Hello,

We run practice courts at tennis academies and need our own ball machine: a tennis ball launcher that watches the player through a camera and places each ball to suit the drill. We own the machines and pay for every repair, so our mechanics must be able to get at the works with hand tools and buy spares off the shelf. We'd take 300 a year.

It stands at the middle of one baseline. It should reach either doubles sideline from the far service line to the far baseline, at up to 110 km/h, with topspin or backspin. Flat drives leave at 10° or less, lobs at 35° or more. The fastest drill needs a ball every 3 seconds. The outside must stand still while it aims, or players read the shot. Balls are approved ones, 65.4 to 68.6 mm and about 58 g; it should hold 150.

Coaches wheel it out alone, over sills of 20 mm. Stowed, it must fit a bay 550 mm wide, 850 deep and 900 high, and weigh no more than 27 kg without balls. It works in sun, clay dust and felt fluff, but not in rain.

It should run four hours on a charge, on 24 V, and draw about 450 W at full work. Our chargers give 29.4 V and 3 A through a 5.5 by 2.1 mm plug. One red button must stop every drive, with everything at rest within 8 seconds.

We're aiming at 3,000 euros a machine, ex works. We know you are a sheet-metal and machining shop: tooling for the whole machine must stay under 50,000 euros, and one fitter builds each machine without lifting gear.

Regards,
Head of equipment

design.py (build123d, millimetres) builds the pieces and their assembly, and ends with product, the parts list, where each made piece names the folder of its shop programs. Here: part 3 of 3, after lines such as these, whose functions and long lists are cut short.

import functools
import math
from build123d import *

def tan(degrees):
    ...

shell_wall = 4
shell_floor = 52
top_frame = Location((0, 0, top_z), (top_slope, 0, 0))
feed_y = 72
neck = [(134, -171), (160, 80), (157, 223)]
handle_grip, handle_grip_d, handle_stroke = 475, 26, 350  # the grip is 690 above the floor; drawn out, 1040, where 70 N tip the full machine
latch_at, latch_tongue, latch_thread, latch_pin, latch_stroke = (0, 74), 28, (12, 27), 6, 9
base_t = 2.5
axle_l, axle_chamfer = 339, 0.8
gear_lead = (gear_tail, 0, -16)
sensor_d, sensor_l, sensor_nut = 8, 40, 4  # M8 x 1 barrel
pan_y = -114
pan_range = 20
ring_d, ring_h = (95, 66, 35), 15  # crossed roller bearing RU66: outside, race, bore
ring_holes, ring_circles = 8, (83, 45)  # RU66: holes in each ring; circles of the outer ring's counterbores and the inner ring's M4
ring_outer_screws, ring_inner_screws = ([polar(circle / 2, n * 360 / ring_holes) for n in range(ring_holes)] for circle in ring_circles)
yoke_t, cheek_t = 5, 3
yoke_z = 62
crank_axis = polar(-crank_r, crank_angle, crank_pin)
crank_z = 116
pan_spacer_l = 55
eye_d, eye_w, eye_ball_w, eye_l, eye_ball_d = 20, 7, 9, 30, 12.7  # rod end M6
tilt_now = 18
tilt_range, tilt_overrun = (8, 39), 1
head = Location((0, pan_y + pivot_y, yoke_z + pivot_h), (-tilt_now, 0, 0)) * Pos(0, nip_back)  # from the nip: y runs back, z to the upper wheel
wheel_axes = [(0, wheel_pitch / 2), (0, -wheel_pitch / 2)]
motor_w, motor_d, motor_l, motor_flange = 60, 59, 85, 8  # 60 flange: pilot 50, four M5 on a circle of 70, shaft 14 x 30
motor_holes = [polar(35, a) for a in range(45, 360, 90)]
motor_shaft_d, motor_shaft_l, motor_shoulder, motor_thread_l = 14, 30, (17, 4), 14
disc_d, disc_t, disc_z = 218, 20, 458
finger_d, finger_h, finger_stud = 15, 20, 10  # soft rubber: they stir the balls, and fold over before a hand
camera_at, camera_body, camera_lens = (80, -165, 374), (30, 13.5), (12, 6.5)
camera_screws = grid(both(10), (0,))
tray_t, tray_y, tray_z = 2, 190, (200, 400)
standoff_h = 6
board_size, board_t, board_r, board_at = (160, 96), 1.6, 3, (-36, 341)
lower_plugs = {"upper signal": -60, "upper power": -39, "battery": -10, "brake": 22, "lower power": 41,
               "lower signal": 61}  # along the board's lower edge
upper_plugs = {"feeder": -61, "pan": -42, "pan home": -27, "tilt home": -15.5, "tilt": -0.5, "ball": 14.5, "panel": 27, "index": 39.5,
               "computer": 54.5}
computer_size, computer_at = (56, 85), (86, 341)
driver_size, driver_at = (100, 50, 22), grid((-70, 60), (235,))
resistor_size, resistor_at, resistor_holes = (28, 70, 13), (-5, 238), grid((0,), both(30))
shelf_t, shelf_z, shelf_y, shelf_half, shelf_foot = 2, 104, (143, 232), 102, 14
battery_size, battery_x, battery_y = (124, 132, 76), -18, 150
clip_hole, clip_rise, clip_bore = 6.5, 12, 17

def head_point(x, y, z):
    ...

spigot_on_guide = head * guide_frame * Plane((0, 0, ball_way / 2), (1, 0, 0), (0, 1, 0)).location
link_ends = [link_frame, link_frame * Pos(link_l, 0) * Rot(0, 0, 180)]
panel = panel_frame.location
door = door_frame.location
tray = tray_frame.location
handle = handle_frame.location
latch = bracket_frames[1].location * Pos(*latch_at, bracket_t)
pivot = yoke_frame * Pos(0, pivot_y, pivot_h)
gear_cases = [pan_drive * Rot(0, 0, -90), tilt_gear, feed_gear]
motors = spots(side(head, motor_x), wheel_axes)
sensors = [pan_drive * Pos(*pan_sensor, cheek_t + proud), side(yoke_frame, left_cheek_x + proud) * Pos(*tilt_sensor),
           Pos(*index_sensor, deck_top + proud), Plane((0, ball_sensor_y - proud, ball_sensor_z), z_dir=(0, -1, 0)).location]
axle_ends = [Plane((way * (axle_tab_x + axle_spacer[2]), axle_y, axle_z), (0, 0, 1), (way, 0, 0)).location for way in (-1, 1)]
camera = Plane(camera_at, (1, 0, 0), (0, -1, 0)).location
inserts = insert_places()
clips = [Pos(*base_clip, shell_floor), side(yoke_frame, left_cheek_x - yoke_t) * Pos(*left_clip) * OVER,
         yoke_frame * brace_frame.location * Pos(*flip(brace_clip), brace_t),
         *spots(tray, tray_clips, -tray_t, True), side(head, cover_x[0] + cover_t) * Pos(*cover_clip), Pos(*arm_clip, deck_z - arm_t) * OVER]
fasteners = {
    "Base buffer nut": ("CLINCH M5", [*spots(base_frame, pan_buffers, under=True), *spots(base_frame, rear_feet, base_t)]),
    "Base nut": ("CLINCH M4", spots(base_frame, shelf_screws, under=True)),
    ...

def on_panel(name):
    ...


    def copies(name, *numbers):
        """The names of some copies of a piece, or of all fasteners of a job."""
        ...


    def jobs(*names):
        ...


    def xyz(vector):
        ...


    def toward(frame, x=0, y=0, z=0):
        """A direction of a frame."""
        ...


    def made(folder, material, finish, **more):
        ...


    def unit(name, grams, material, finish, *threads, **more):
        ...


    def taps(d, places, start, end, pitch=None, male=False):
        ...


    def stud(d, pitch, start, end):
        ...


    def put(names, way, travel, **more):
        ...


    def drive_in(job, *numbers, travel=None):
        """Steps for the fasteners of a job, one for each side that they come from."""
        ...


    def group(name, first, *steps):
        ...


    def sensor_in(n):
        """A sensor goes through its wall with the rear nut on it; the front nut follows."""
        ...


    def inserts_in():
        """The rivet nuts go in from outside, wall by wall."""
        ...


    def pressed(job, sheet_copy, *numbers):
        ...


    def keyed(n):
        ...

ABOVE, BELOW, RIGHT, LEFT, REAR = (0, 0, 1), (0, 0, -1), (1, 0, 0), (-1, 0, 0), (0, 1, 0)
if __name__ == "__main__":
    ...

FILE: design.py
    SHEET, BAR, INOX, ACETAL, STEEL = "aluminium 5052-H32", "aluminium 6061-T6", "stainless steel 304", "acetal (POM)", "free-cutting steel 11SMnPb30"
    GEARMOTOR = "worm gear motor 24 V 1.4 A, 290:1, 21 rpm, 4.9 N m, self-locking, keyed shaft 8, with Hall encoder"
    MOTOR = "brushless motor 24 V 150 W, 60 flange, 6500 rpm, keyed shaft 14 x 30 tapped M5, front bearing 6203, with Hall sensors"
    PAN_BEARING = (f"crossed roller bearing RU66, 35 x 95 x 15, sealed, outer ring with {ring_holes} counterbored holes on a circle of "
                   f"{ring_circles[0]}, inner ring with {ring_holes} holes tapped M4 on a circle of {ring_circles[1]}")
    HOSE = "wire-reinforced fabric hose, bore 80, stretching from 100 to 400, with two rubber cuffs"
    ROD_END = "rod end bearing M6, ISO 12240-4"
    STOP = "emergency stop button 22 mm, latching, 1 NC contact 24 V 3 A"
    HANDLE = "telescopic trolley handle, two aluminium tubes 304 apart, stroke 350, locked by a button at both ends"
    LATCH = "index plunger M12 x 1.5, pin 6, stroke 9, with spring and rest position"
    wheel_names = ("upper wheel", "lower wheel")
    pan_drive_point, nip = (*crank_axis, crank_z), head.position
    link_pins = [xyz(end.position) for end in link_ends]

    def run(body, radius, *corners):
        """Points and directions along straights that meet in round bends."""
        corners = [Vector(c) for c in corners]
        ways = [(b - a).normalized() for a, b in zip(corners, corners[1:])]
        points = [(corners[0], ways[0])]
        for corner, before, after in zip(corners[1:], ways, ways[1:]):
            reach = radius * tan(before.get_angle(after) / 2)
            points += [(corner - before * reach, before), (corner + after * reach, after)]
        points.append((corners[-1], ways[-1]))
        return [[body, xyz(p), xyz(way)] for k, (p, way) in enumerate(points) if k == 0 or (p - points[k - 1][0]).length > 2]

    def cable(d, colour, *stretches):
        """Each stretch is a body and its corners; between two stretches the cable hangs free."""
        return {"d": d, "finish": f"{colour} rubber", "through": [point for body, *corners in stretches for point in run(body, 3.3 * d, *corners)]}

    def at(frame, x=0, y=0, z=0):
        return (frame * Pos(x, y, z)).position

    def plug(name, out=0, across_by=0):
        """A point on the line of a board socket's mouth."""
        along, edge = (upper_plugs[name], 1) if name in upper_plugs else (lower_plugs[name], -1)
        return at(tray, board_at[0] + along + across_by, board_at[1] + edge * (board_size[1] / 2 + out), standoff_h + board_t + 3)

    def terminal(n, x, edge, out=0):
        """A point on the line of a wheel driver's upper or lower terminals."""
        return at(tray, -x, driver_at[n - 1][1] + edge * (driver_size[1] / 2 + out), standoff_h + board_t + 3)

    def eye(n, x=0, along=0, rise=0):
        """A point on the line through a cable clip."""
        return at(clips[n - 1], x, along, clip_rise + rise)

    def lead(n, out=0):
        return at(gear_cases[n - 1], gear_lead[0] + out, *gear_lead[1:])

    def tail_of(n, out=0):
        return at(sensors[n - 1], z=-sensor_l - out)

    def motor_lead(n, out=0):
        return at(motors[n - 1], 0, 18, -motor_l - out)

    def pole(x, y, out=0):
        """A point beside or above the battery's power socket."""
        return Vector(battery_x + battery_size[0] / 2 + x, battery_y + battery_size[1] - 16 + y, shelf_z + battery_size[2] / 2 + 18 + out)

    def behind(name, x, y, z):
        return at(on_panel(name), x, y, z)

    def to_side(point, x=None, y=None, z=None):
        return Vector(*(old if new is None else new for old, new in zip(point, (x, y, z))))

    def loom(x, y):
        """One strand of the bundle that runs down the left cheek, across behind the yoke and up out of the brace's clip."""
        low = to_side(eye(3), z=82)
        core = [eye(2, 10, -88, 2), eye(2, 0, -22), eye(2, 0, 36), to_side(low, x=-95, y=48), to_side(low, x=14, y=48), low, eye(3, 0, 26),
                to_side(low, x=58, z=188), Vector(76, 44, 212)]
        strand = [core[0] + (x, y, 0)]
        for a, b, c in zip(core, core[1:], [*core[2:], 2 * core[-1] - core[-2]]):
            way = (b - a).normalized()
            mitre = way + (c - b).normalized()
            strand.append(strand[-1] + way * (b - strand[-1]).dot(mitre) / way.dot(mitre))
        return strand

    def up_to(name, x, rise):
        return to_side(eye(6, x, 0, rise), z=plug(name, over_tray).Z), plug(name, over_tray), plug(name)

    def jog(name, x, lift):
        """From a socket of the board to the second driver, which stands to one side of it."""
        end = plug(name, 0, x).X - 33
        return plug(name, -pin_l, x), plug(name, 16.5 - x, x) + (0, lift, 0), terminal(2, end, 1, 16.5 + x) + (0, lift, 0), terminal(2, end, 1)

    def down_to(n, x, lane):
        return [("frame", eye(4, lane, -75, 75), eye(4, lane, -105, -1), to_side(eye(4, lane, 0, -1), z=terminal(n, x, -1, under_tray).Z),
                 terminal(n, x, -1, under_tray), terminal(n, x, -1))]

    over_tray, under_tray, on_base, pin_l = 24, 22, shell_floor + 4, 5
    driver_leads = [(3, "red", "power", -2.5), (3, "black", "power", 2.5), (4, "black", "signal", 0)]
    usb = at(tray, computer_at[0] + 18, computer_at[1] - computer_size[1] / 2, standoff_h + 9)
    camera_lead = at(camera, camera_body[0] / 2, 0, 7)
    brake = at(tray, resistor_at[0] - 9, resistor_at[1] + resistor_size[1] / 2 - 10, standoff_h + board_t + 3)
    header = at(tray, computer_at[0], computer_at[1] + computer_size[1] / 2, standoff_h + board_t + 1)

    # Rails. Battery, 24 V 13 Ah, 25 A: fuse 25 A, main switch, controller board, in cores of 2.5 mm2.
    #   Wheel rail, 24 V 16 A, behind the relays K1 and K3: both wheel drivers, each limited to 7 A from the rail and 15 A in the phases.
    #     K3 closes first, and charges the rail through 22 ohm (1.3 A); K1 bridges that resistor once the rail is up.
    #     When K3 drops, its back contact lays the rail on the braking resistor, 2.2 ohm, which takes what the wheels feed back.
    #   Gear motor rail, 24 V 6 A, behind a fuse of 7.5 A and the relay K2: the bridges of pan, tilt and feeder (1.4 A each, limited to 2 A).
    #   The stop button opens the coils of all three relays and the drivers' run inputs. The drivers' logic stays supplied, so they
    #   brake at 10 A and stop the wheels (570 J each) in under 6 s. The controller measures both rails, and won't start if a contact has stuck.
    #   Sensor rail, 24 V, with a fuse of 2 A, ahead of the relays: four optical sensors, the drivers' logic, the lamp and the step-down converter.
    #   5 V 3 A from the step-down converter: vision computer and, through it, the camera. 3.3 V 0.5 A: controller and the three encoders.
    # Each wheel driver takes power (2 x 1.5 mm2, silicone) and one cable for logic supply, run, speed, brake and tacho from the board,
    # and feeds its motor's phases and Hall sensors through one cable.
    # Each gear motor has one cable of six cores to its socket on the board, for motor and encoder; each sensor one of three.
    # Stop button and lamp share the panel socket. The charging socket, 29.4 V 3 A, goes through a fuse of 4 A to the battery's
    # charging port, whose diode keeps the socket dead.
    cables = [
        # Battery, fuse, main switch and board; charging socket, stop button and lamp. Their loops let the panel come off before it is unplugged.
        cable(3.5, "red", ("frame", pole(4, 8), pole(4, 8, 50), behind("fuse", 0, -60, -31), behind("fuse", 0, -4.7, -31))),
        cable(3.5, "red", ("frame", behind("fuse", -5.5, 0, -20), behind("switch", 8.5, 0, -20))),
        cable(3.5, "red", ("frame", behind("switch", 0, -15, -20), behind("switch", 0, -85, -20),
                           to_side(behind("switch", 0, -85, -20), x=plug("battery", 0, -3.6).X, y=232), to_side(plug("battery", 23, -3.6), y=232),
                           plug("battery", 23, -3.6), plug("battery", -8, -3.6))),
        cable(3.5, "black", ("frame", pole(4, -8), to_side(pole(4, -8), z=plug("battery", 23).Z), plug("battery", 23, 3.6),
                             plug("battery", -8, 3.6))),
        cable(2, "red", ("frame", behind("jack", 3.25, 0, -11), behind("jack", 11, 0, -11), behind("jack", 11, 0, -25),
                         behind("charging fuse", -5.5, 0, -25))),
        cable(2, "red", ("frame", behind("charging fuse", 0, -4.7, -31), behind("charging fuse", 0, -60, -31),
                         pole(-battery_size[0] - 4.5, 0, 35), pole(-battery_size[0] - 4.5, 0, -10))),
        cable(2, "black", ("frame", behind("jack", 0, 0, -13), behind("jack", 0, 0, -27), behind("jack", 0, -60, -27),
                           pole(-battery_size[0] - 2, 0, 40), pole(-battery_size[0] - 2, 0, -10))),
        cable(3, "black", ("frame", behind("stop", 0, -9, -28), behind("stop", 0, -70, -28), behind("stop", 26, -70, -28),
                           behind("stop", 50, 100, -20), plug("panel", over_tray, -2.5), plug("panel", 0, -2.5))),
        cable(2.5, "black", ("frame", behind("lamp", 0, 0, -16), behind("lamp", 0, 0, -28), behind("lamp", -22, 0, -28),
                             behind("lamp", -22, -70, -28), behind("lamp", -54, -70, -36), behind("lamp", -54, 84, -24),
                             plug("panel", over_tray, 2.5), plug("panel", 0, 2.5))),
        # Wheel drivers, braking resistor and vision computer
        *(cable(d, colour, ("frame", plug(f"upper {name}", -pin_l, x), terminal(1, plug(f"upper {name}", 0, x).X, 1)))
          for d, colour, name, x in driver_leads),
        *(cable(d, colour, ("frame", *jog(f"lower {name}", x, 6 * (name == "signal")))) for d, colour, name, x in driver_leads),
        *(cable(3, colour, ("frame", plug("brake", -pin_l, x), to_side(brake, x=plug("brake", 0, x).X))) for _, colour, _, x in driver_leads[:2]),
        cable(3.5, "black", ("frame", plug("computer"), plug("computer", 14), to_side(header, z=plug("computer", 14).Z), header)),
        # Feeder motor, index and ball sensor; pan motor and its home sensor
        cable(4.5, "grey", ("frame", lead(3), lead(3, 20), to_side(lead(3, 20), y=plug("feeder").Y), to_side(plug("feeder"), z=lead(3).Z),
                            plug("feeder"))),
        cable(3, "black", ("frame", tail_of(3), tail_of(3, 14), to_side(eye(5), z=tail_of(3, 14).Z - 60), to_side(eye(5), z=plug("index", 31).Z),
                           plug("index", 31), plug("index"))),
        cable(3, "black", ("frame", tail_of(4), tail_of(4, 26), to_side(plug("ball", 3), y=tail_of(4, 26).Y), plug("ball", 3) + (0, 21, 0),
                           plug("ball", over_tray) + (0, 21, 0), plug("ball", over_tray), plug("ball"))),  # with a drip loop behind the deck
        cable(4.5, "grey", ("frame", lead(1), lead(1, 20), to_side(lead(1, 20), z=on_base), to_side(eye(1, 4), y=0, z=on_base), eye(1, 4, -20),
                            eye(1, 4, 25), eye(6, -4, 130, 4), *up_to("pan", -4, 4))),
        cable(3, "black", ("frame", tail_of(1), to_side(tail_of(1), z=on_base), to_side(eye(1, -2), y=0, z=on_base), eye(1, -2, -20), eye(1, -2, 25),
                           eye(6, 1, 130, 4), *up_to("pan home", 1, 4))),
        # From the yoke: home sensor and motor of the tilt
        cable(3, "black", ("yoke", tail_of(2), tail_of(2, 13), tail_of(2, 13) + (0, 24, -4), *loom(-5.5, -3)[1:]),
              ("frame", eye(6, -16, 90, 60), eye(6, -1, 150, -3), *up_to("tilt home", -1, -3))),
        cable(4.5, "black", ("yoke", lead(2), lead(2, 20), *loom(-1, -5.5)[1:]),
              ("frame", eye(6, -11, 90, 60), eye(6, 4, 150, -2), *up_to("tilt", 4, -2))),
        # Camera, along its bracket and under the deck
        cable(3.5, "black", ("frame", camera_lead, camera_lead + (16, 0, 0), camera_lead + (16, 26, 16), eye(8, 0, 24), eye(8, 0, -40),
                             to_side(eye(4), y=30, z=384), to_side(eye(4, 0, 0, 5.5), z=384), to_side(eye(4, 0, 0, 5.5), z=196),
                             to_side(usb, z=196), usb)),
        # From the head: both launch motors
        cable(6.5, "black", ("head", motor_lead(1), motor_lead(1, 22), motor_lead(1, 22) + (6, 52, 30)), ("yoke", *loom(3.4, 2)),
              *down_to(1, 42, 3.4)),
        cable(6.5, "black", ("head", motor_lead(2), motor_lead(2, 22), eye(7, 0, -60, -2), eye(7, 0, 62, -2)), ("yoke", *loom(-3.4, 2)),
              *down_to(2, -32, -3.4)),
    ]

    product = {
        "name": "Tennis ball launching robot",
        "yearly": 300,
        "pieces": {
            "Shell": made("shell", "HDPE", "white plastic"),  # HDPE and acetal are UV-stabilised grades
            "Hopper": made("hopper", "ASA", "#6b6a68 plastic"),
            "Hopper catch": made("catch", ACETAL, "white plastic"),
            "Base": made("base", SHEET, "aluminium"),
            "Base rail": made("rail", "aluminium 6063-T6", "aluminium"),
            "Foot": made("foot", "HDPE", "black plastic"),
            "Rear foot": made("rear_foot", ACETAL, "black plastic"),
            "Axle": made("axle", STEEL, "zinc steel"),
            "Axle spacer": made("axle_spacer", "aluminium 6063-T6", "aluminium"),
            "Post": made("post", "aluminium 6063-T6", "aluminium"),
            "Bearing seat": made("seat", BAR, "aluminium"),
            "Yoke": made("yoke", SHEET, "aluminium"),
            "Right cheek": made("right_cheek", SHEET, "dark grey paint"),
            "Yoke brace": made("brace", SHEET, "aluminium"),
            "Stop post": made("stop_post", BAR, "aluminium"),
            "Link post": made("link_post", BAR, "aluminium"),
            "Pan motor plate": made("pan_plate", SHEET, "aluminium"),
            "Pan crank": made("crank", BAR, "aluminium"),
            "Bearing housing": made("housing", BAR, "aluminium"),
            "Drive trunnion": made("drive_trunnion", STEEL, "zinc steel"),
            "Idle trunnion": made("idle_trunnion", STEEL, "zinc steel"),
            "Motor plate": made("motor_plate", BAR, "aluminium"),
            "Motor mount": made("motor_mount", BAR, "black paint"),
            "Side plate": made("side_plate", BAR, "dark grey paint"),
            "Tie bar": made("tie_bar", BAR, "aluminium"),
            "Ball guide": made("guide", INOX, "stainless steel"),
            "Motor cover": made("cover", SHEET, "white paint"),
            "Wheel guard": made("guard", SHEET, "light grey paint"),
            "Camera bracket": made("camera_bracket", SHEET, "aluminium"),
            "Wheel hub": made("hub", BAR, "black paint"),
            "Tread": made("tread", "rubber NR", "black rubber"),
            "Feeder deck": made("deck", SHEET, "aluminium"),
            "Hose spigot": made("spigot", "ABS", "black plastic"),
            "Feed hub": made("feed_hub", BAR, "aluminium"),
            "Feed disc": made("disc", ACETAL, "white plastic"),
            "Disc cap": made("cap", ACETAL, "white plastic"),
            "Stirrer peg": made("stirrer", ACETAL, "white plastic"),
            "Separator": made("separator", "stainless spring steel 301", "stainless steel"),
            "Separator clamp": made("separator_clamp", INOX, "stainless steel"),
            "Board tray": made("tray", SHEET, "aluminium"),
            "Controller board": made("board", "FR4", "green plastic"),
            "Battery shelf": made("shelf", SHEET, "aluminium"),
            "Battery cage": made("cage", SHEET, "aluminium"),
            "Battery door": made("door", SHEET, "dark grey paint"),
            "Battery pad": made("pad", "foam", "black rubber"),
            "Control panel": made("panel", SHEET, "dark grey paint"),
            "Lower handle bracket": made("lower_bracket", SHEET, "dark grey paint"),
            "Upper handle bracket": made("upper_bracket", SHEET, "dark grey paint"),

            "Axle washer": {"bought": "ISO7089 M12"},
            "Axle clip": {"bought": "DIN6799 10"},
            "Transport wheel": unit("trolley wheel 150 x 26, rubber tread on PP, plain bore 12", 260, "PP", "black plastic"),
            "Shell insert": unit("blind rivet nut M5 for plastics, slotted shank, grip 0.5 to 4.4", 3, "steel", "zinc steel",
                                 taps(5, [(0, 0)], -shell_wall - 1.5, -13), set=True),
            "Tow handle": unit(HANDLE, 400, "aluminium", "black paint"),
            "Tow handle grip": unit(HANDLE, 270, "aluminium", "black paint"),
            "Hopper latch": unit(LATCH, 22, "stainless steel", "stainless steel", stud(latch_thread[0], 1.5, -latch_thread[1], 0)),
            "Hopper latch pin": unit(LATCH, 16, "stainless steel", "black plastic"),
            "Stirrer finger": unit("rubber buffer 15 x 20, white, 40 Shore A, with one stud M4 x 10", 7, "rubber", "white plastic", stud(4, 0.7, -finger_stud, 0)),
            "Pan bearing outer ring": unit(PAN_BEARING, 360, "steel", "steel"),
            "Pan bearing inner ring": unit(PAN_BEARING, 260, "steel", "steel", taps(4, ring_inner_screws, 0, ring_h)),
            "Buffer": unit("rubber buffer 20 x 25 with steel sleeve, for M5", 12, "rubber", "black rubber"),
            "Pan spacer": unit("hexagon spacer M5 x 55, female both ends", 19, "steel", "zinc steel", taps(5, [(0, 0)], 0, 14),
                               taps(5, [(0, 0)], pan_spacer_l, pan_spacer_l - 14)),
            "Gearmotor": unit(GEARMOTOR, 360, "zinc", "zinc steel"),
            "Gearmotor shaft": unit(GEARMOTOR, 20, "steel", "steel"),
            "Gearmotor key": unit("parallel key DIN 6885 A 2 x 2 x 20", 0.6, "steel", "steel"),
            "Rod end": unit(ROD_END, 21, "steel", "blackened steel",
                            [{"male": False, "d": 6, "pitch": 1, "from": [eye_l, 0, 0], "to": [eye_l - 12, 0, 0]}]),
            "Rod end ball": unit(ROD_END, 6, "steel", "steel"),
            "Sensor": unit("diffuse optical sensor M8 x 1, 24 V 20 mA, NPN, background suppressed beyond 30", 12, "brass", "chrome",
                           stud(sensor_d, 1, 0, 6 - sensor_l)),
            "Tilt bearing outer ring": {"bought": "BEARING 6201"},
            "Tilt bearing inner ring": {"bought": "BEARING 6201"},
            "Camera": unit("USB camera module 5 V 1 W, 4K, 90 degree lens", 30, "aluminium", "black paint", taps(3, camera_screws, 0, 6)),
            "Launch motor": unit(MOTOR, 850, "aluminium", "black paint", taps(5, motor_holes, 0, -motor_flange)),
            "Launch motor shaft": unit(MOTOR, 160, "steel", "steel", taps(5, [(0, 0)], motor_shaft_l, motor_shaft_l - motor_thread_l)),
            "Key": unit("parallel key DIN 6885 A 5 x 5 x 18", 3.3, "steel", "steel"),
            "Wheel spacer": unit("spacer ring 14 x 20 x 6", 7, "steel", "steel"),
            "Wheel washer": unit("shaft-end washer 5.5 x 24 x 3", 10, "steel", "zinc steel"),
            "Feed hose": unit(HOSE, 90, "fabric", "black rubber", flexible=True),
            "Hose cuff": unit(HOSE, 16, "rubber", "black rubber"),
            "Hose clamp": unit("worm-drive hose clamp 70-90, band 9", 22, "stainless steel", "stainless steel"),
            "Slot nut": unit("T-slot nut M4, slot 6", 3, "steel", "zinc steel", taps(4, [(0, 0)], 1.2, -3.6)),
            "Tray washer": {"bought": "ISO7089 M4"},
            "Vision computer": unit("single-board computer 85 x 56, 5 V 7.5 W, with heat sink, Wi-Fi and Bluetooth", 75, "FR4", "green plastic"),
            "Wheel driver": unit("brushless motor driver 24 V 15 A, with Hall inputs, separate logic supply, run input, brake and heat sink", 130,
                                 "aluminium", "black paint"),
            "Braking resistor": unit("aluminium-housed braking resistor 2.2 ohm 60 W, 300 W for 5 s", 55, "aluminium", "aluminium"),
            "Battery": unit("lithium-ion battery 24 V 13 Ah, 25 A, with protection board, thermistor and a charging port behind a diode", 2300,
                            "ABS", "black plastic"),
            "Stop button": unit(STOP, 30, "PA6", "red plastic", stud(22, 1, 0, -24)),
            "Stop button nut": unit("ring nut M22 x 1", 4, "PA6", "black plastic", taps(22, [(0, 0)], 0, 5, 1)),
            "Main switch": unit("toggle switch 24 V 25 A, single pole, M12 bush", 28, "bakelite", "black plastic", stud(12, 1, 10, 0)),
            "Fuse holder": unit("panel fuse holder 30 A, M12 bush, with fuse 6.3 x 32, 25 A", 10, "PA6", "black plastic", stud(12, 1, 0, -12)),
            "Charging fuse holder": unit("panel fuse holder, M12 bush, with fuse 6.3 x 32, 4 A", 10, "PA6", "black plastic", stud(12, 1, 0, -12)),
            "Charging socket": unit("insulated charging socket 5.5 x 2.1, 30 V 3 A, M8, with dust cap", 4, "PA6", "black plastic", stud(8, 1, 0, -8)),
            "Status lamp": unit("panel LED lamp 24 V 0.3 W, M8", 4, "PC", "green plastic", stud(8, 1, 0, -10)),
            **{name: unit(f"snap-in cable tie for a hole of 6.5 in sheet of {t}", 1, "PA6", "black plastic")
               for name, t in (("Base clip", base_t), ("Yoke clip", yoke_t), ("Cable clip", tray_t))},
            **{job: {"bought": name, "finish": "zinc steel"} for job, (name, _) in fasteners.items() if job != "Trough nut"},
            # The kind that is sold for stainless sheet, of precipitation-hardened A286: it is harder than the trough.
            "Trough nut": {"bought": fasteners["Trough nut"][0], "material": "hardened stainless steel", "finish": "stainless steel"},
        },
        "bodies": {
            "frame": [],
            "yoke": ["Pan bearing outer ring-1", "Yoke-1", "Right cheek-1", "Yoke brace-1", *copies("Stop post", 1, 2), *copies("Buffer", 3, 4),
                     *copies("Buffer screw", 3, 4), "Link post-1", "Rod end ball-1", "Link screw-1",
                     "Gearmotor-2", *copies("Bearing housing", 1, 2), *copies("Tilt bearing outer ring", 1, 2), "Sensor-2",
                     *copies("Sensor nut", 3, 4), "Yoke clip-1", "Cable clip-1",
                     *jobs("Yoke screw", "Cheek nut", "Cheek screw", "Brace screw", "Stop post screw", "Link post screw", "Housing screw",
                           "Tilt motor screw")],
            "crank": ["Gearmotor shaft-1", "Gearmotor key-1", "Pan crank-1", "Set screw-1", "Rod end ball-2", "Link screw-2"],
            "link": [*copies("Rod end", 1, 2), *jobs("Link rod", "Link nut")],
            # The hose is listed with the head, but its upper end stays on the deck: it bends and stretches.
            # Over all of pan and tilt its inner side is 125 long at least, its outer side 370 at most, and its bend R70 or more
            "head": ["Gearmotor shaft-2", "Gearmotor key-2", *copies("Tilt bearing inner ring", 1, 2), "Drive trunnion-1", "Idle trunnion-1",
                     "Motor plate-1", "Side plate-1", "Tie bar-1", "Ball guide-1", "Motor cover-1", "Wheel guard-1",
                     *copies("Launch motor", 1, 2), "Hose spigot-1", "Feed hose-1", "Hose cuff-1", "Hose clamp-1",
                     "Cable clip-5", "Set screw-2", *copies("Spigot screw", 1, 2), *copies("Motor mount", 1, 2),
                     *jobs("Trunnion screw", "Idle screw", "Motor screw", "Trough nut", "Trough screw", "Side plate screw", "Tie screw",
                           "Side tie screw", "Dowel", "Mount screw", "Guard screw", "Cover screw")],
            **{name: [f"{piece}-{n}" for piece in ("Launch motor shaft", "Key", "Wheel spacer", "Wheel hub", "Tread", "Wheel washer", "Wheel screw")]
               for n, name in enumerate(wheel_names, 1)},
            "disc": ["Gearmotor shaft-3", "Gearmotor key-3", "Feed hub-1", "Feed disc-1", "Disc cap-1", "Stirrer peg-1",
                     *copies("Stirrer finger", 1, 2, 3, 4), "Set screw-3", *jobs("Disc screw", "Stirrer screw")],
            "left transport wheel": ["Transport wheel-1"],
            "right transport wheel": ["Transport wheel-2"],
            "tow grip": ["Tow handle grip-1"],
            "latch pin": ["Hopper latch pin-1"],
        },
        "joins": [
            ["Hopper-1", "Shell-1", "rests"],
            ["Battery-1", "Battery shelf-1", "rests"],  # the door's pad presses it against the cage's stop
            ["Battery pad-1", "Battery door-1", "glue"],
            *(join for n in (1, 2) for join in ([f"Hose cuff-{n}", f"Hose spigot-{n}", "press"], [f"Hose clamp-{n}", f"Hose cuff-{n}", "clamp"],
                                                ["Feed hose-1", f"Hose cuff-{n}", "glue"])),
            ["Base clip-1", "Base-1", "snap"], ["Yoke clip-1", "Yoke-1", "snap"],
            *([f"Cable clip-{n}", holder, "snap"]
              for n, holder in enumerate(["Yoke brace-1", *3 * ["Board tray-1"], "Motor cover-1", "Camera bracket-1"], 1)),
            *([f"Tread-{n}", f"Wheel hub-{n}", "overmould"] for n in (1, 2)),
            # Each tilt bearing is held between its trunnion's shoulder and the floor of its housing
            ["Tilt bearing inner ring-1", "Drive trunnion-1", "rests"],
            ["Tilt bearing inner ring-2", "Idle trunnion-1", "rests"],
            *([f"Shell insert-{n}", "Shell-1", "stake"] for n in range(1, len(inserts) + 1)),
            *pressed("Dowel", "Tie bar-1"),
            *pressed("Bracket nut", "Lower handle bracket-1", 1, 2), *pressed("Bracket nut", "Upper handle bracket-1", 3, 4),
            *pressed("Base buffer nut", "Base-1"), *pressed("Base nut", "Base-1"), *pressed("Rail nut", "Base-1"),
            *pressed("Cheek nut", "Yoke-1", 1, 2, 3, 4), *pressed("Cheek nut", "Right cheek-1", 5),
            *pressed("Pan plate nut", "Pan motor plate-1"), *pressed("Separator nut", "Feeder deck-1"),
            *pressed("Trough nut", "Ball guide-1"), *pressed("Deck nut", "Feeder deck-1"), *pressed("Shelf nut", "Battery shelf-1"),
            *(join for job in ("Board standoff", "Computer standoff", "Driver nut") for join in pressed(job, "Board tray-1")),
        ],
        "joints": [
            {"name": "pan", "type": "hinge", "on": "frame", "moves": "yoke", "at": [0, pan_y, yoke_z], "axis": [0, 0, 1],
             "range": [-pan_range, pan_range]},
            # At 8 degrees a ball of 110 km/h without spin, or of 130 km/h with topspin, clears the net and lands in the far court.
            {"name": "tilt", "type": "hinge", "on": "yoke", "moves": "head", "at": xyz(pivot.position), "axis": [-1, 0, 0],
             "range": [limit - tilt_now for limit in tilt_range]},
            *({"name": name, "type": "hinge", "on": "head", "moves": name, "at": xyz(head_point(0, *axis)), "axis": [way, 0, 0]}
              for name, axis, way in zip(wheel_names, wheel_axes, (-1, 1))),
            {"name": "feeder", "type": "hinge", "on": "frame", "moves": "disc", "at": [0, feed_y, disc_z], "axis": [0, 0, -1]},
            {"name": "pan crank", "type": "hinge", "on": "frame", "moves": "crank", "at": xyz(pan_drive_point), "axis": [0, 0, 1]},
            {"name": "pan link", "type": "hinge", "on": "crank", "moves": "link", "at": link_pins[1], "axis": [0, 0, 1]},
            *({"name": f"{name} transport wheel", "type": "hinge", "on": "frame", "moves": f"{name} transport wheel", "at": xyz(end.position),
               "axis": [1, 0, 0]} for name, end in zip(("left", "right"), axle_ends)),
            {"name": "tow handle", "type": "slide", "on": "frame", "moves": "tow grip", "at": xyz(at(handle)), "axis": toward(handle, y=1),
             "range": [0, handle_stroke], "holds_by": ["Tow handle-1", "Tow handle grip-1"]},
            {"name": "hopper latch", "type": "slide", "on": "frame", "moves": "latch pin", "at": xyz(at(latch)), "axis": toward(latch, z=1),
             "range": [0, latch_stroke], "holds_by": ["Hopper latch-1", "Hopper latch pin-1"]},
        ],
        "loops": [{"between": ["link", "yoke"], "at": link_pins[0], "axis": [0, 0, 1]}],
        "drives": [
            # The pan's motor turns the crank; crank and link multiply its torque by 0.99 to 1.73.
            {"joint": "pan", "by": ["Gearmotor-1", "Gearmotor shaft-1"], "rated": 4.8, "peak": 6.9, "speed": 72},
            {"joint": "tilt", "by": ["Gearmotor-2", "Gearmotor shaft-2"], "rated": 4.9, "peak": 7, "speed": 126},
            *({"joint": name, "by": [f"Launch motor-{n}", f"Launch motor shaft-{n}"], "rated": 0.22, "peak": 0.5, "speed": 6500 * 6}
              for n, name in enumerate(wheel_names, 1)),
            {"joint": "feeder", "by": ["Gearmotor-3", "Gearmotor shaft-3"], "rated": 4.9, "peak": 7, "speed": 126},
        ],
        "tools": [{"on": "Ball guide-1", "at": xyz(nip), "payload_kg": 0.058}],
        "slings": [["Feed hose-1", "head", "frame"]],
        "cables": cables,
        "order": [
            {"put": ["Base-1"]}, *drive_in("Base buffer nut"), *drive_in("Base nut"), *drive_in("Rail nut"), put("Base clip-1", ABOVE, 10),
            put(copies("Base rail", 1, 2), BELOW, 30), *drive_in("Rail screw"),
            put(copies("Rear foot", 1, 2), BELOW, 20), put(copies("Buffer", 7, 8), BELOW, 20), *drive_in("Rear foot screw"),
            put("Bearing seat-1", BELOW, 30), *drive_in("Seat screw"), put(copies("Buffer", 1, 2), ABOVE, 30), *drive_in("Buffer screw", 1, 2),
            *(keyed(n) for n in (1, 2, 3)),

            *(group(name, f"Wheel hub-{n}", {"put": [f"Tread-{n}"], "in_place": "poured"}) for n, name in enumerate(wheel_names, 1)),
            *(group(f"motor {n}", f"Motor mount-{n}", put([f"Launch motor-{n}", f"Launch motor shaft-{n}"], LEFT, 60),
                    *drive_in("Motor screw", *range(4 * n - 3, 4 * n + 1)), put(f"Wheel spacer-{n}", RIGHT, 30), put(f"Key-{n}", toward(head, y=1), 10))
              for n in (1, 2)),
            group("trough", "Ball guide-1", *drive_in("Trough nut"), put("Hose spigot-1", toward(spigot_on_guide, z=1), 20),
                  *drive_in("Spigot screw", 1, 2)),
            # Each bearing slides onto its trunnion by hand.
            *(group(f"trunnion {n}", trunnion, put([f"Tilt bearing outer ring-{n}", f"Tilt bearing inner ring-{n}"], way, 15))
              for n, trunnion, way in ((1, "Drive trunnion-1", LEFT), (2, "Idle trunnion-1", RIGHT))),
            group("side plate", "Side plate-1", put("@trunnion 2", RIGHT, 20), *drive_in("Idle screw")),
            group("tie bar", "Tie bar-1", *drive_in("Dowel")),
            group("head", "Motor plate-1", put("@trunnion 1", LEFT, 10), *drive_in("Trunnion screw"),
                  *(put(f"@motor {n}", RIGHT, 80) for n in (1, 2)), *drive_in("Mount screw"),
                  *(step for n, name in enumerate(wheel_names, 1) for step in (put(f"@{name}", RIGHT, 50), put(f"Wheel washer-{n}", RIGHT, 20))),
                  *drive_in("Wheel screw"), put("@trough", RIGHT, 100), *drive_in("Trough screw"), put("@tie bar", RIGHT, 100), *drive_in("Tie screw"),
                  put("@side plate", RIGHT, 20), *drive_in("Side tie screw"), *drive_in("Side plate screw"),
                  put("Wheel guard-1", toward(head, y=-1), 40), *drive_in("Guard screw")),

            # The head comes in from the front and slides into the left housing; the right cheek follows along the axis, and the brace from the rear.
            group("right cheek", "Right cheek-1", *drive_in("Cheek nut", 5), put("Bearing housing-2", LEFT, 15), *drive_in("Housing screw")),
            group("brace", "Yoke brace-1", put("Cable clip-1", REAR, 12)),
            *(group(f"stop {n}", f"Stop post-{n}", put(f"Buffer-{n + 2}", ABOVE, 20), *drive_in("Buffer screw", n + 2)) for n in (1, 2)),
            group("yoke", "Yoke-1", *drive_in("Cheek nut", 1, 2, 3, 4),
                  put(["Pan bearing outer ring-1", "Pan bearing inner ring-1"], BELOW, 20), *drive_in("Yoke screw"),
                  put("Yoke clip-1", LEFT, 12), *sensor_in(2), *(put(f"@stop {n}", ABOVE, 20) for n in (1, 2)), *drive_in("Stop post screw"),
                  put("Bearing housing-1", RIGHT, 15), put("@gearmotor 2", LEFT, 35), *drive_in("Tilt motor screw"),
                  {"put": ["@head"], "path": [[22, 0, 0], [0, -280, 0]]}, *drive_in("Set screw", 2),
                  put("@right cheek", RIGHT, 60), *drive_in("Cheek screw", 1),
                  put("@brace", REAR, 40), *drive_in("Cheek screw", 2), *drive_in("Brace screw"),
                  put("Link post-1", ABOVE, 20), *drive_in("Link post screw")),
            put("@yoke", ABOVE, 20), *drive_in("Pan bearing screw"),
            group("pan drive", "Pan motor plate-1", *drive_in("Pan plate nut"), put("@gearmotor 1", BELOW, 35), *drive_in("Pan motor screw"),
                  *sensor_in(1),
                  put(copies("Pan spacer", 1, 2, 3), BELOW, 20), *drive_in("Pan plate screw"), put("Pan crank-1", ABOVE, 25),
                  *drive_in("Set screw", 1)),
            put("@pan drive", ABOVE, 20), *drive_in("Pan spacer screw"),
            group("link", "Link rod-1", *(put(names, toward(end, x=-1), 16) for n, end in enumerate(link_ends, 1)
                                          for names in (f"Link nut-{n}", [f"Rod end-{n}", f"Rod end ball-{n}"]))),
            put("@link", ABOVE, 20), *drive_in("Link screw"),
            group("cover", "Motor cover-1", put("Cable clip-5", RIGHT, 10)), put("@cover", toward(head, y=-1), 90), *drive_in("Cover screw"),

            group("shelf", "Battery shelf-1", *drive_in("Shelf nut")), put("@shelf", ABOVE, 20), *drive_in("Shelf screw"),
            put("Battery cage-1", ABOVE, 20), *drive_in("Cage screw"), put("Axle-1", RIGHT, axle_l),
            *(step for n, way in ((1, LEFT), (2, RIGHT))
              for step in (put(f"Axle spacer-{n}", way, 90), put(f"Axle washer-{n}", way, 40), put(f"Transport wheel-{n}", way, 40),
                           put(f"Axle clip-{n}", BELOW, 20))),
            put(copies("Post", 1, 2, 3, 4), ABOVE, 20), *drive_in("Post screw"),
            put("Hose clamp-1", toward(spigot_on_guide, z=1), 20), put(["Feed hose-1", *copies("Hose cuff", 1, 2)], toward(spigot_on_guide, z=1), 24),
            put("Hose clamp-2", ABOVE, 20),
            put(copies("Slot nut", 1, 3), ABOVE, 230), put(copies("Slot nut", 2, 4), ABOVE, 80),
            group("tray", "Board tray-1", *drive_in("Board standoff"), *drive_in("Computer standoff"), *drive_in("Driver nut"),
                  put(copies("Cable clip", 2, 3, 4), toward(tray, z=-1), 10),
                  put(["Controller board-1", "Vision computer-1", *copies("Wheel driver", 1, 2), "Braking resistor-1"], REAR, 20),
                  *drive_in("Board screw"), *drive_in("Computer screw"), *drive_in("Driver screw")),
            put("@tray", REAR, 60), put(copies("Tray washer", 1, 2), LEFT, 10), put(copies("Tray washer", 3, 4), RIGHT, 10), *drive_in("Tray screw"),

            group("disc", "Feed disc-1", put(copies("Stirrer finger", 1, 2, 3, 4), ABOVE, 16),
                  group("cap", "Disc cap-1", put("Stirrer peg-1", ABOVE, 20), *drive_in("Stirrer screw")),
                  put("@cap", ABOVE, 10),
                  put("Feed hub-1", BELOW, 15), *drive_in("Disc screw")),
            group("camera", "Camera bracket-1", put("Camera-1", toward(camera, z=1), 20), *drive_in("Camera screw"), put("Cable clip-6", BELOW, 12)),
            group("deck", "Feeder deck-1", *drive_in("Deck nut"), *drive_in("Separator nut"),
                  put("@camera", BELOW, 20), *drive_in("Camera bracket screw"), put("@gearmotor 3", BELOW, 35), *drive_in("Feed motor screw"),
                  put("Hose spigot-2", BELOW, 20), *drive_in("Spigot screw", 3, 4), *sensor_in(3), put("@disc", ABOVE, 30), *drive_in("Set screw", 3),
                  put("Separator-1", ABOVE, 90), group("clamp", "Separator clamp-1", *sensor_in(4)),
                  {"put": ["@clamp"], "path": [[0, 5, 0], [0, 0, 90]]}, *drive_in("Separator screw")),
            put("@deck", ABOVE, 40), *drive_in("Deck screw"),

            group("shell", "Shell-1", *inserts_in(), put("Hopper catch-1", toward(top_frame, z=1), 20), *drive_in("Catch screw")),
            put("@shell", ABOVE, 540), *drive_in("Shell screw"), put("Foot-1", BELOW, 20), put(copies("Buffer", 5, 6), BELOW, 30),
            *drive_in("Foot screw"),
            put("Battery-1", REAR, 150),
            group("door", "Battery door-1", put("Battery pad-1", toward(door, z=-1), 15)), put("@door", REAR, 20), *drive_in("Door screw"),
            group("panel", "Control panel-1",
                  put(["Stop button-1", "Fuse holder-1", "Charging fuse holder-1", "Charging socket-1", "Status lamp-1"], toward(panel, z=1), 40),
                  put("Main switch-1", toward(panel, z=-1), 30),
                  put("Stop button nut-1", toward(panel, z=-1), 35), *drive_in("Switch nut", travel=35), *drive_in("Jack nut", travel=16)),
            put("@panel", toward(panel, z=1), 40), *drive_in("Panel screw"),
            {"put": ["Hopper-1"], "turn": {"at": xyz((top_frame * Pos(0, neck[0][1], 0)).position), "axis": [1, 0, 0], "angle": 6},
             "path": [toward(top_frame, y=-12), [0, 0, 150]]},
            group("lower bracket", "Lower handle bracket-1", *drive_in("Bracket nut", 1, 2)),
            group("upper bracket", "Upper handle bracket-1", *drive_in("Bracket nut", 3, 4),
                  put(["Hopper latch-1", "Hopper latch pin-1"], toward(latch, z=1), 40), *drive_in("Latch nut", travel=35)),
            put("@lower bracket", REAR, 20), put("@upper bracket", toward(latch, z=1), 40), *drive_in("Bracket screw"),
            put(["Tow handle-1", "Tow handle grip-1"], toward(handle, z=1), 20), *drive_in("Handle screw"),
        ],
        "show": [
            {"move": {"pan": -pan_range, "tilt": -7, "upper wheel": 900, "lower wheel": 720, "feeder": 90}, "seconds": 1.5},
            {"move": {"pan": pan_range, "tilt": 4, "upper wheel": 2700, "lower wheel": 2160, "feeder": 180}, "seconds": 2},
            {"move": {"pan": 0, "tilt": 20, "upper wheel": 4140, "lower wheel": 3600, "feeder": 270}, "seconds": 1.5},
            {"move": {"pan": 0, "tilt": 0, "upper wheel": 5040, "lower wheel": 4680, "feeder": 360}, "seconds": 1},
        ],
        "carries": [{"on": ["Hopper-1"], "newtons": 85}],
        "spec": {"grams": 24000, "size": [498, 749, 808], "volts": 24, "watts": 450, "run_hours": 4},
    }
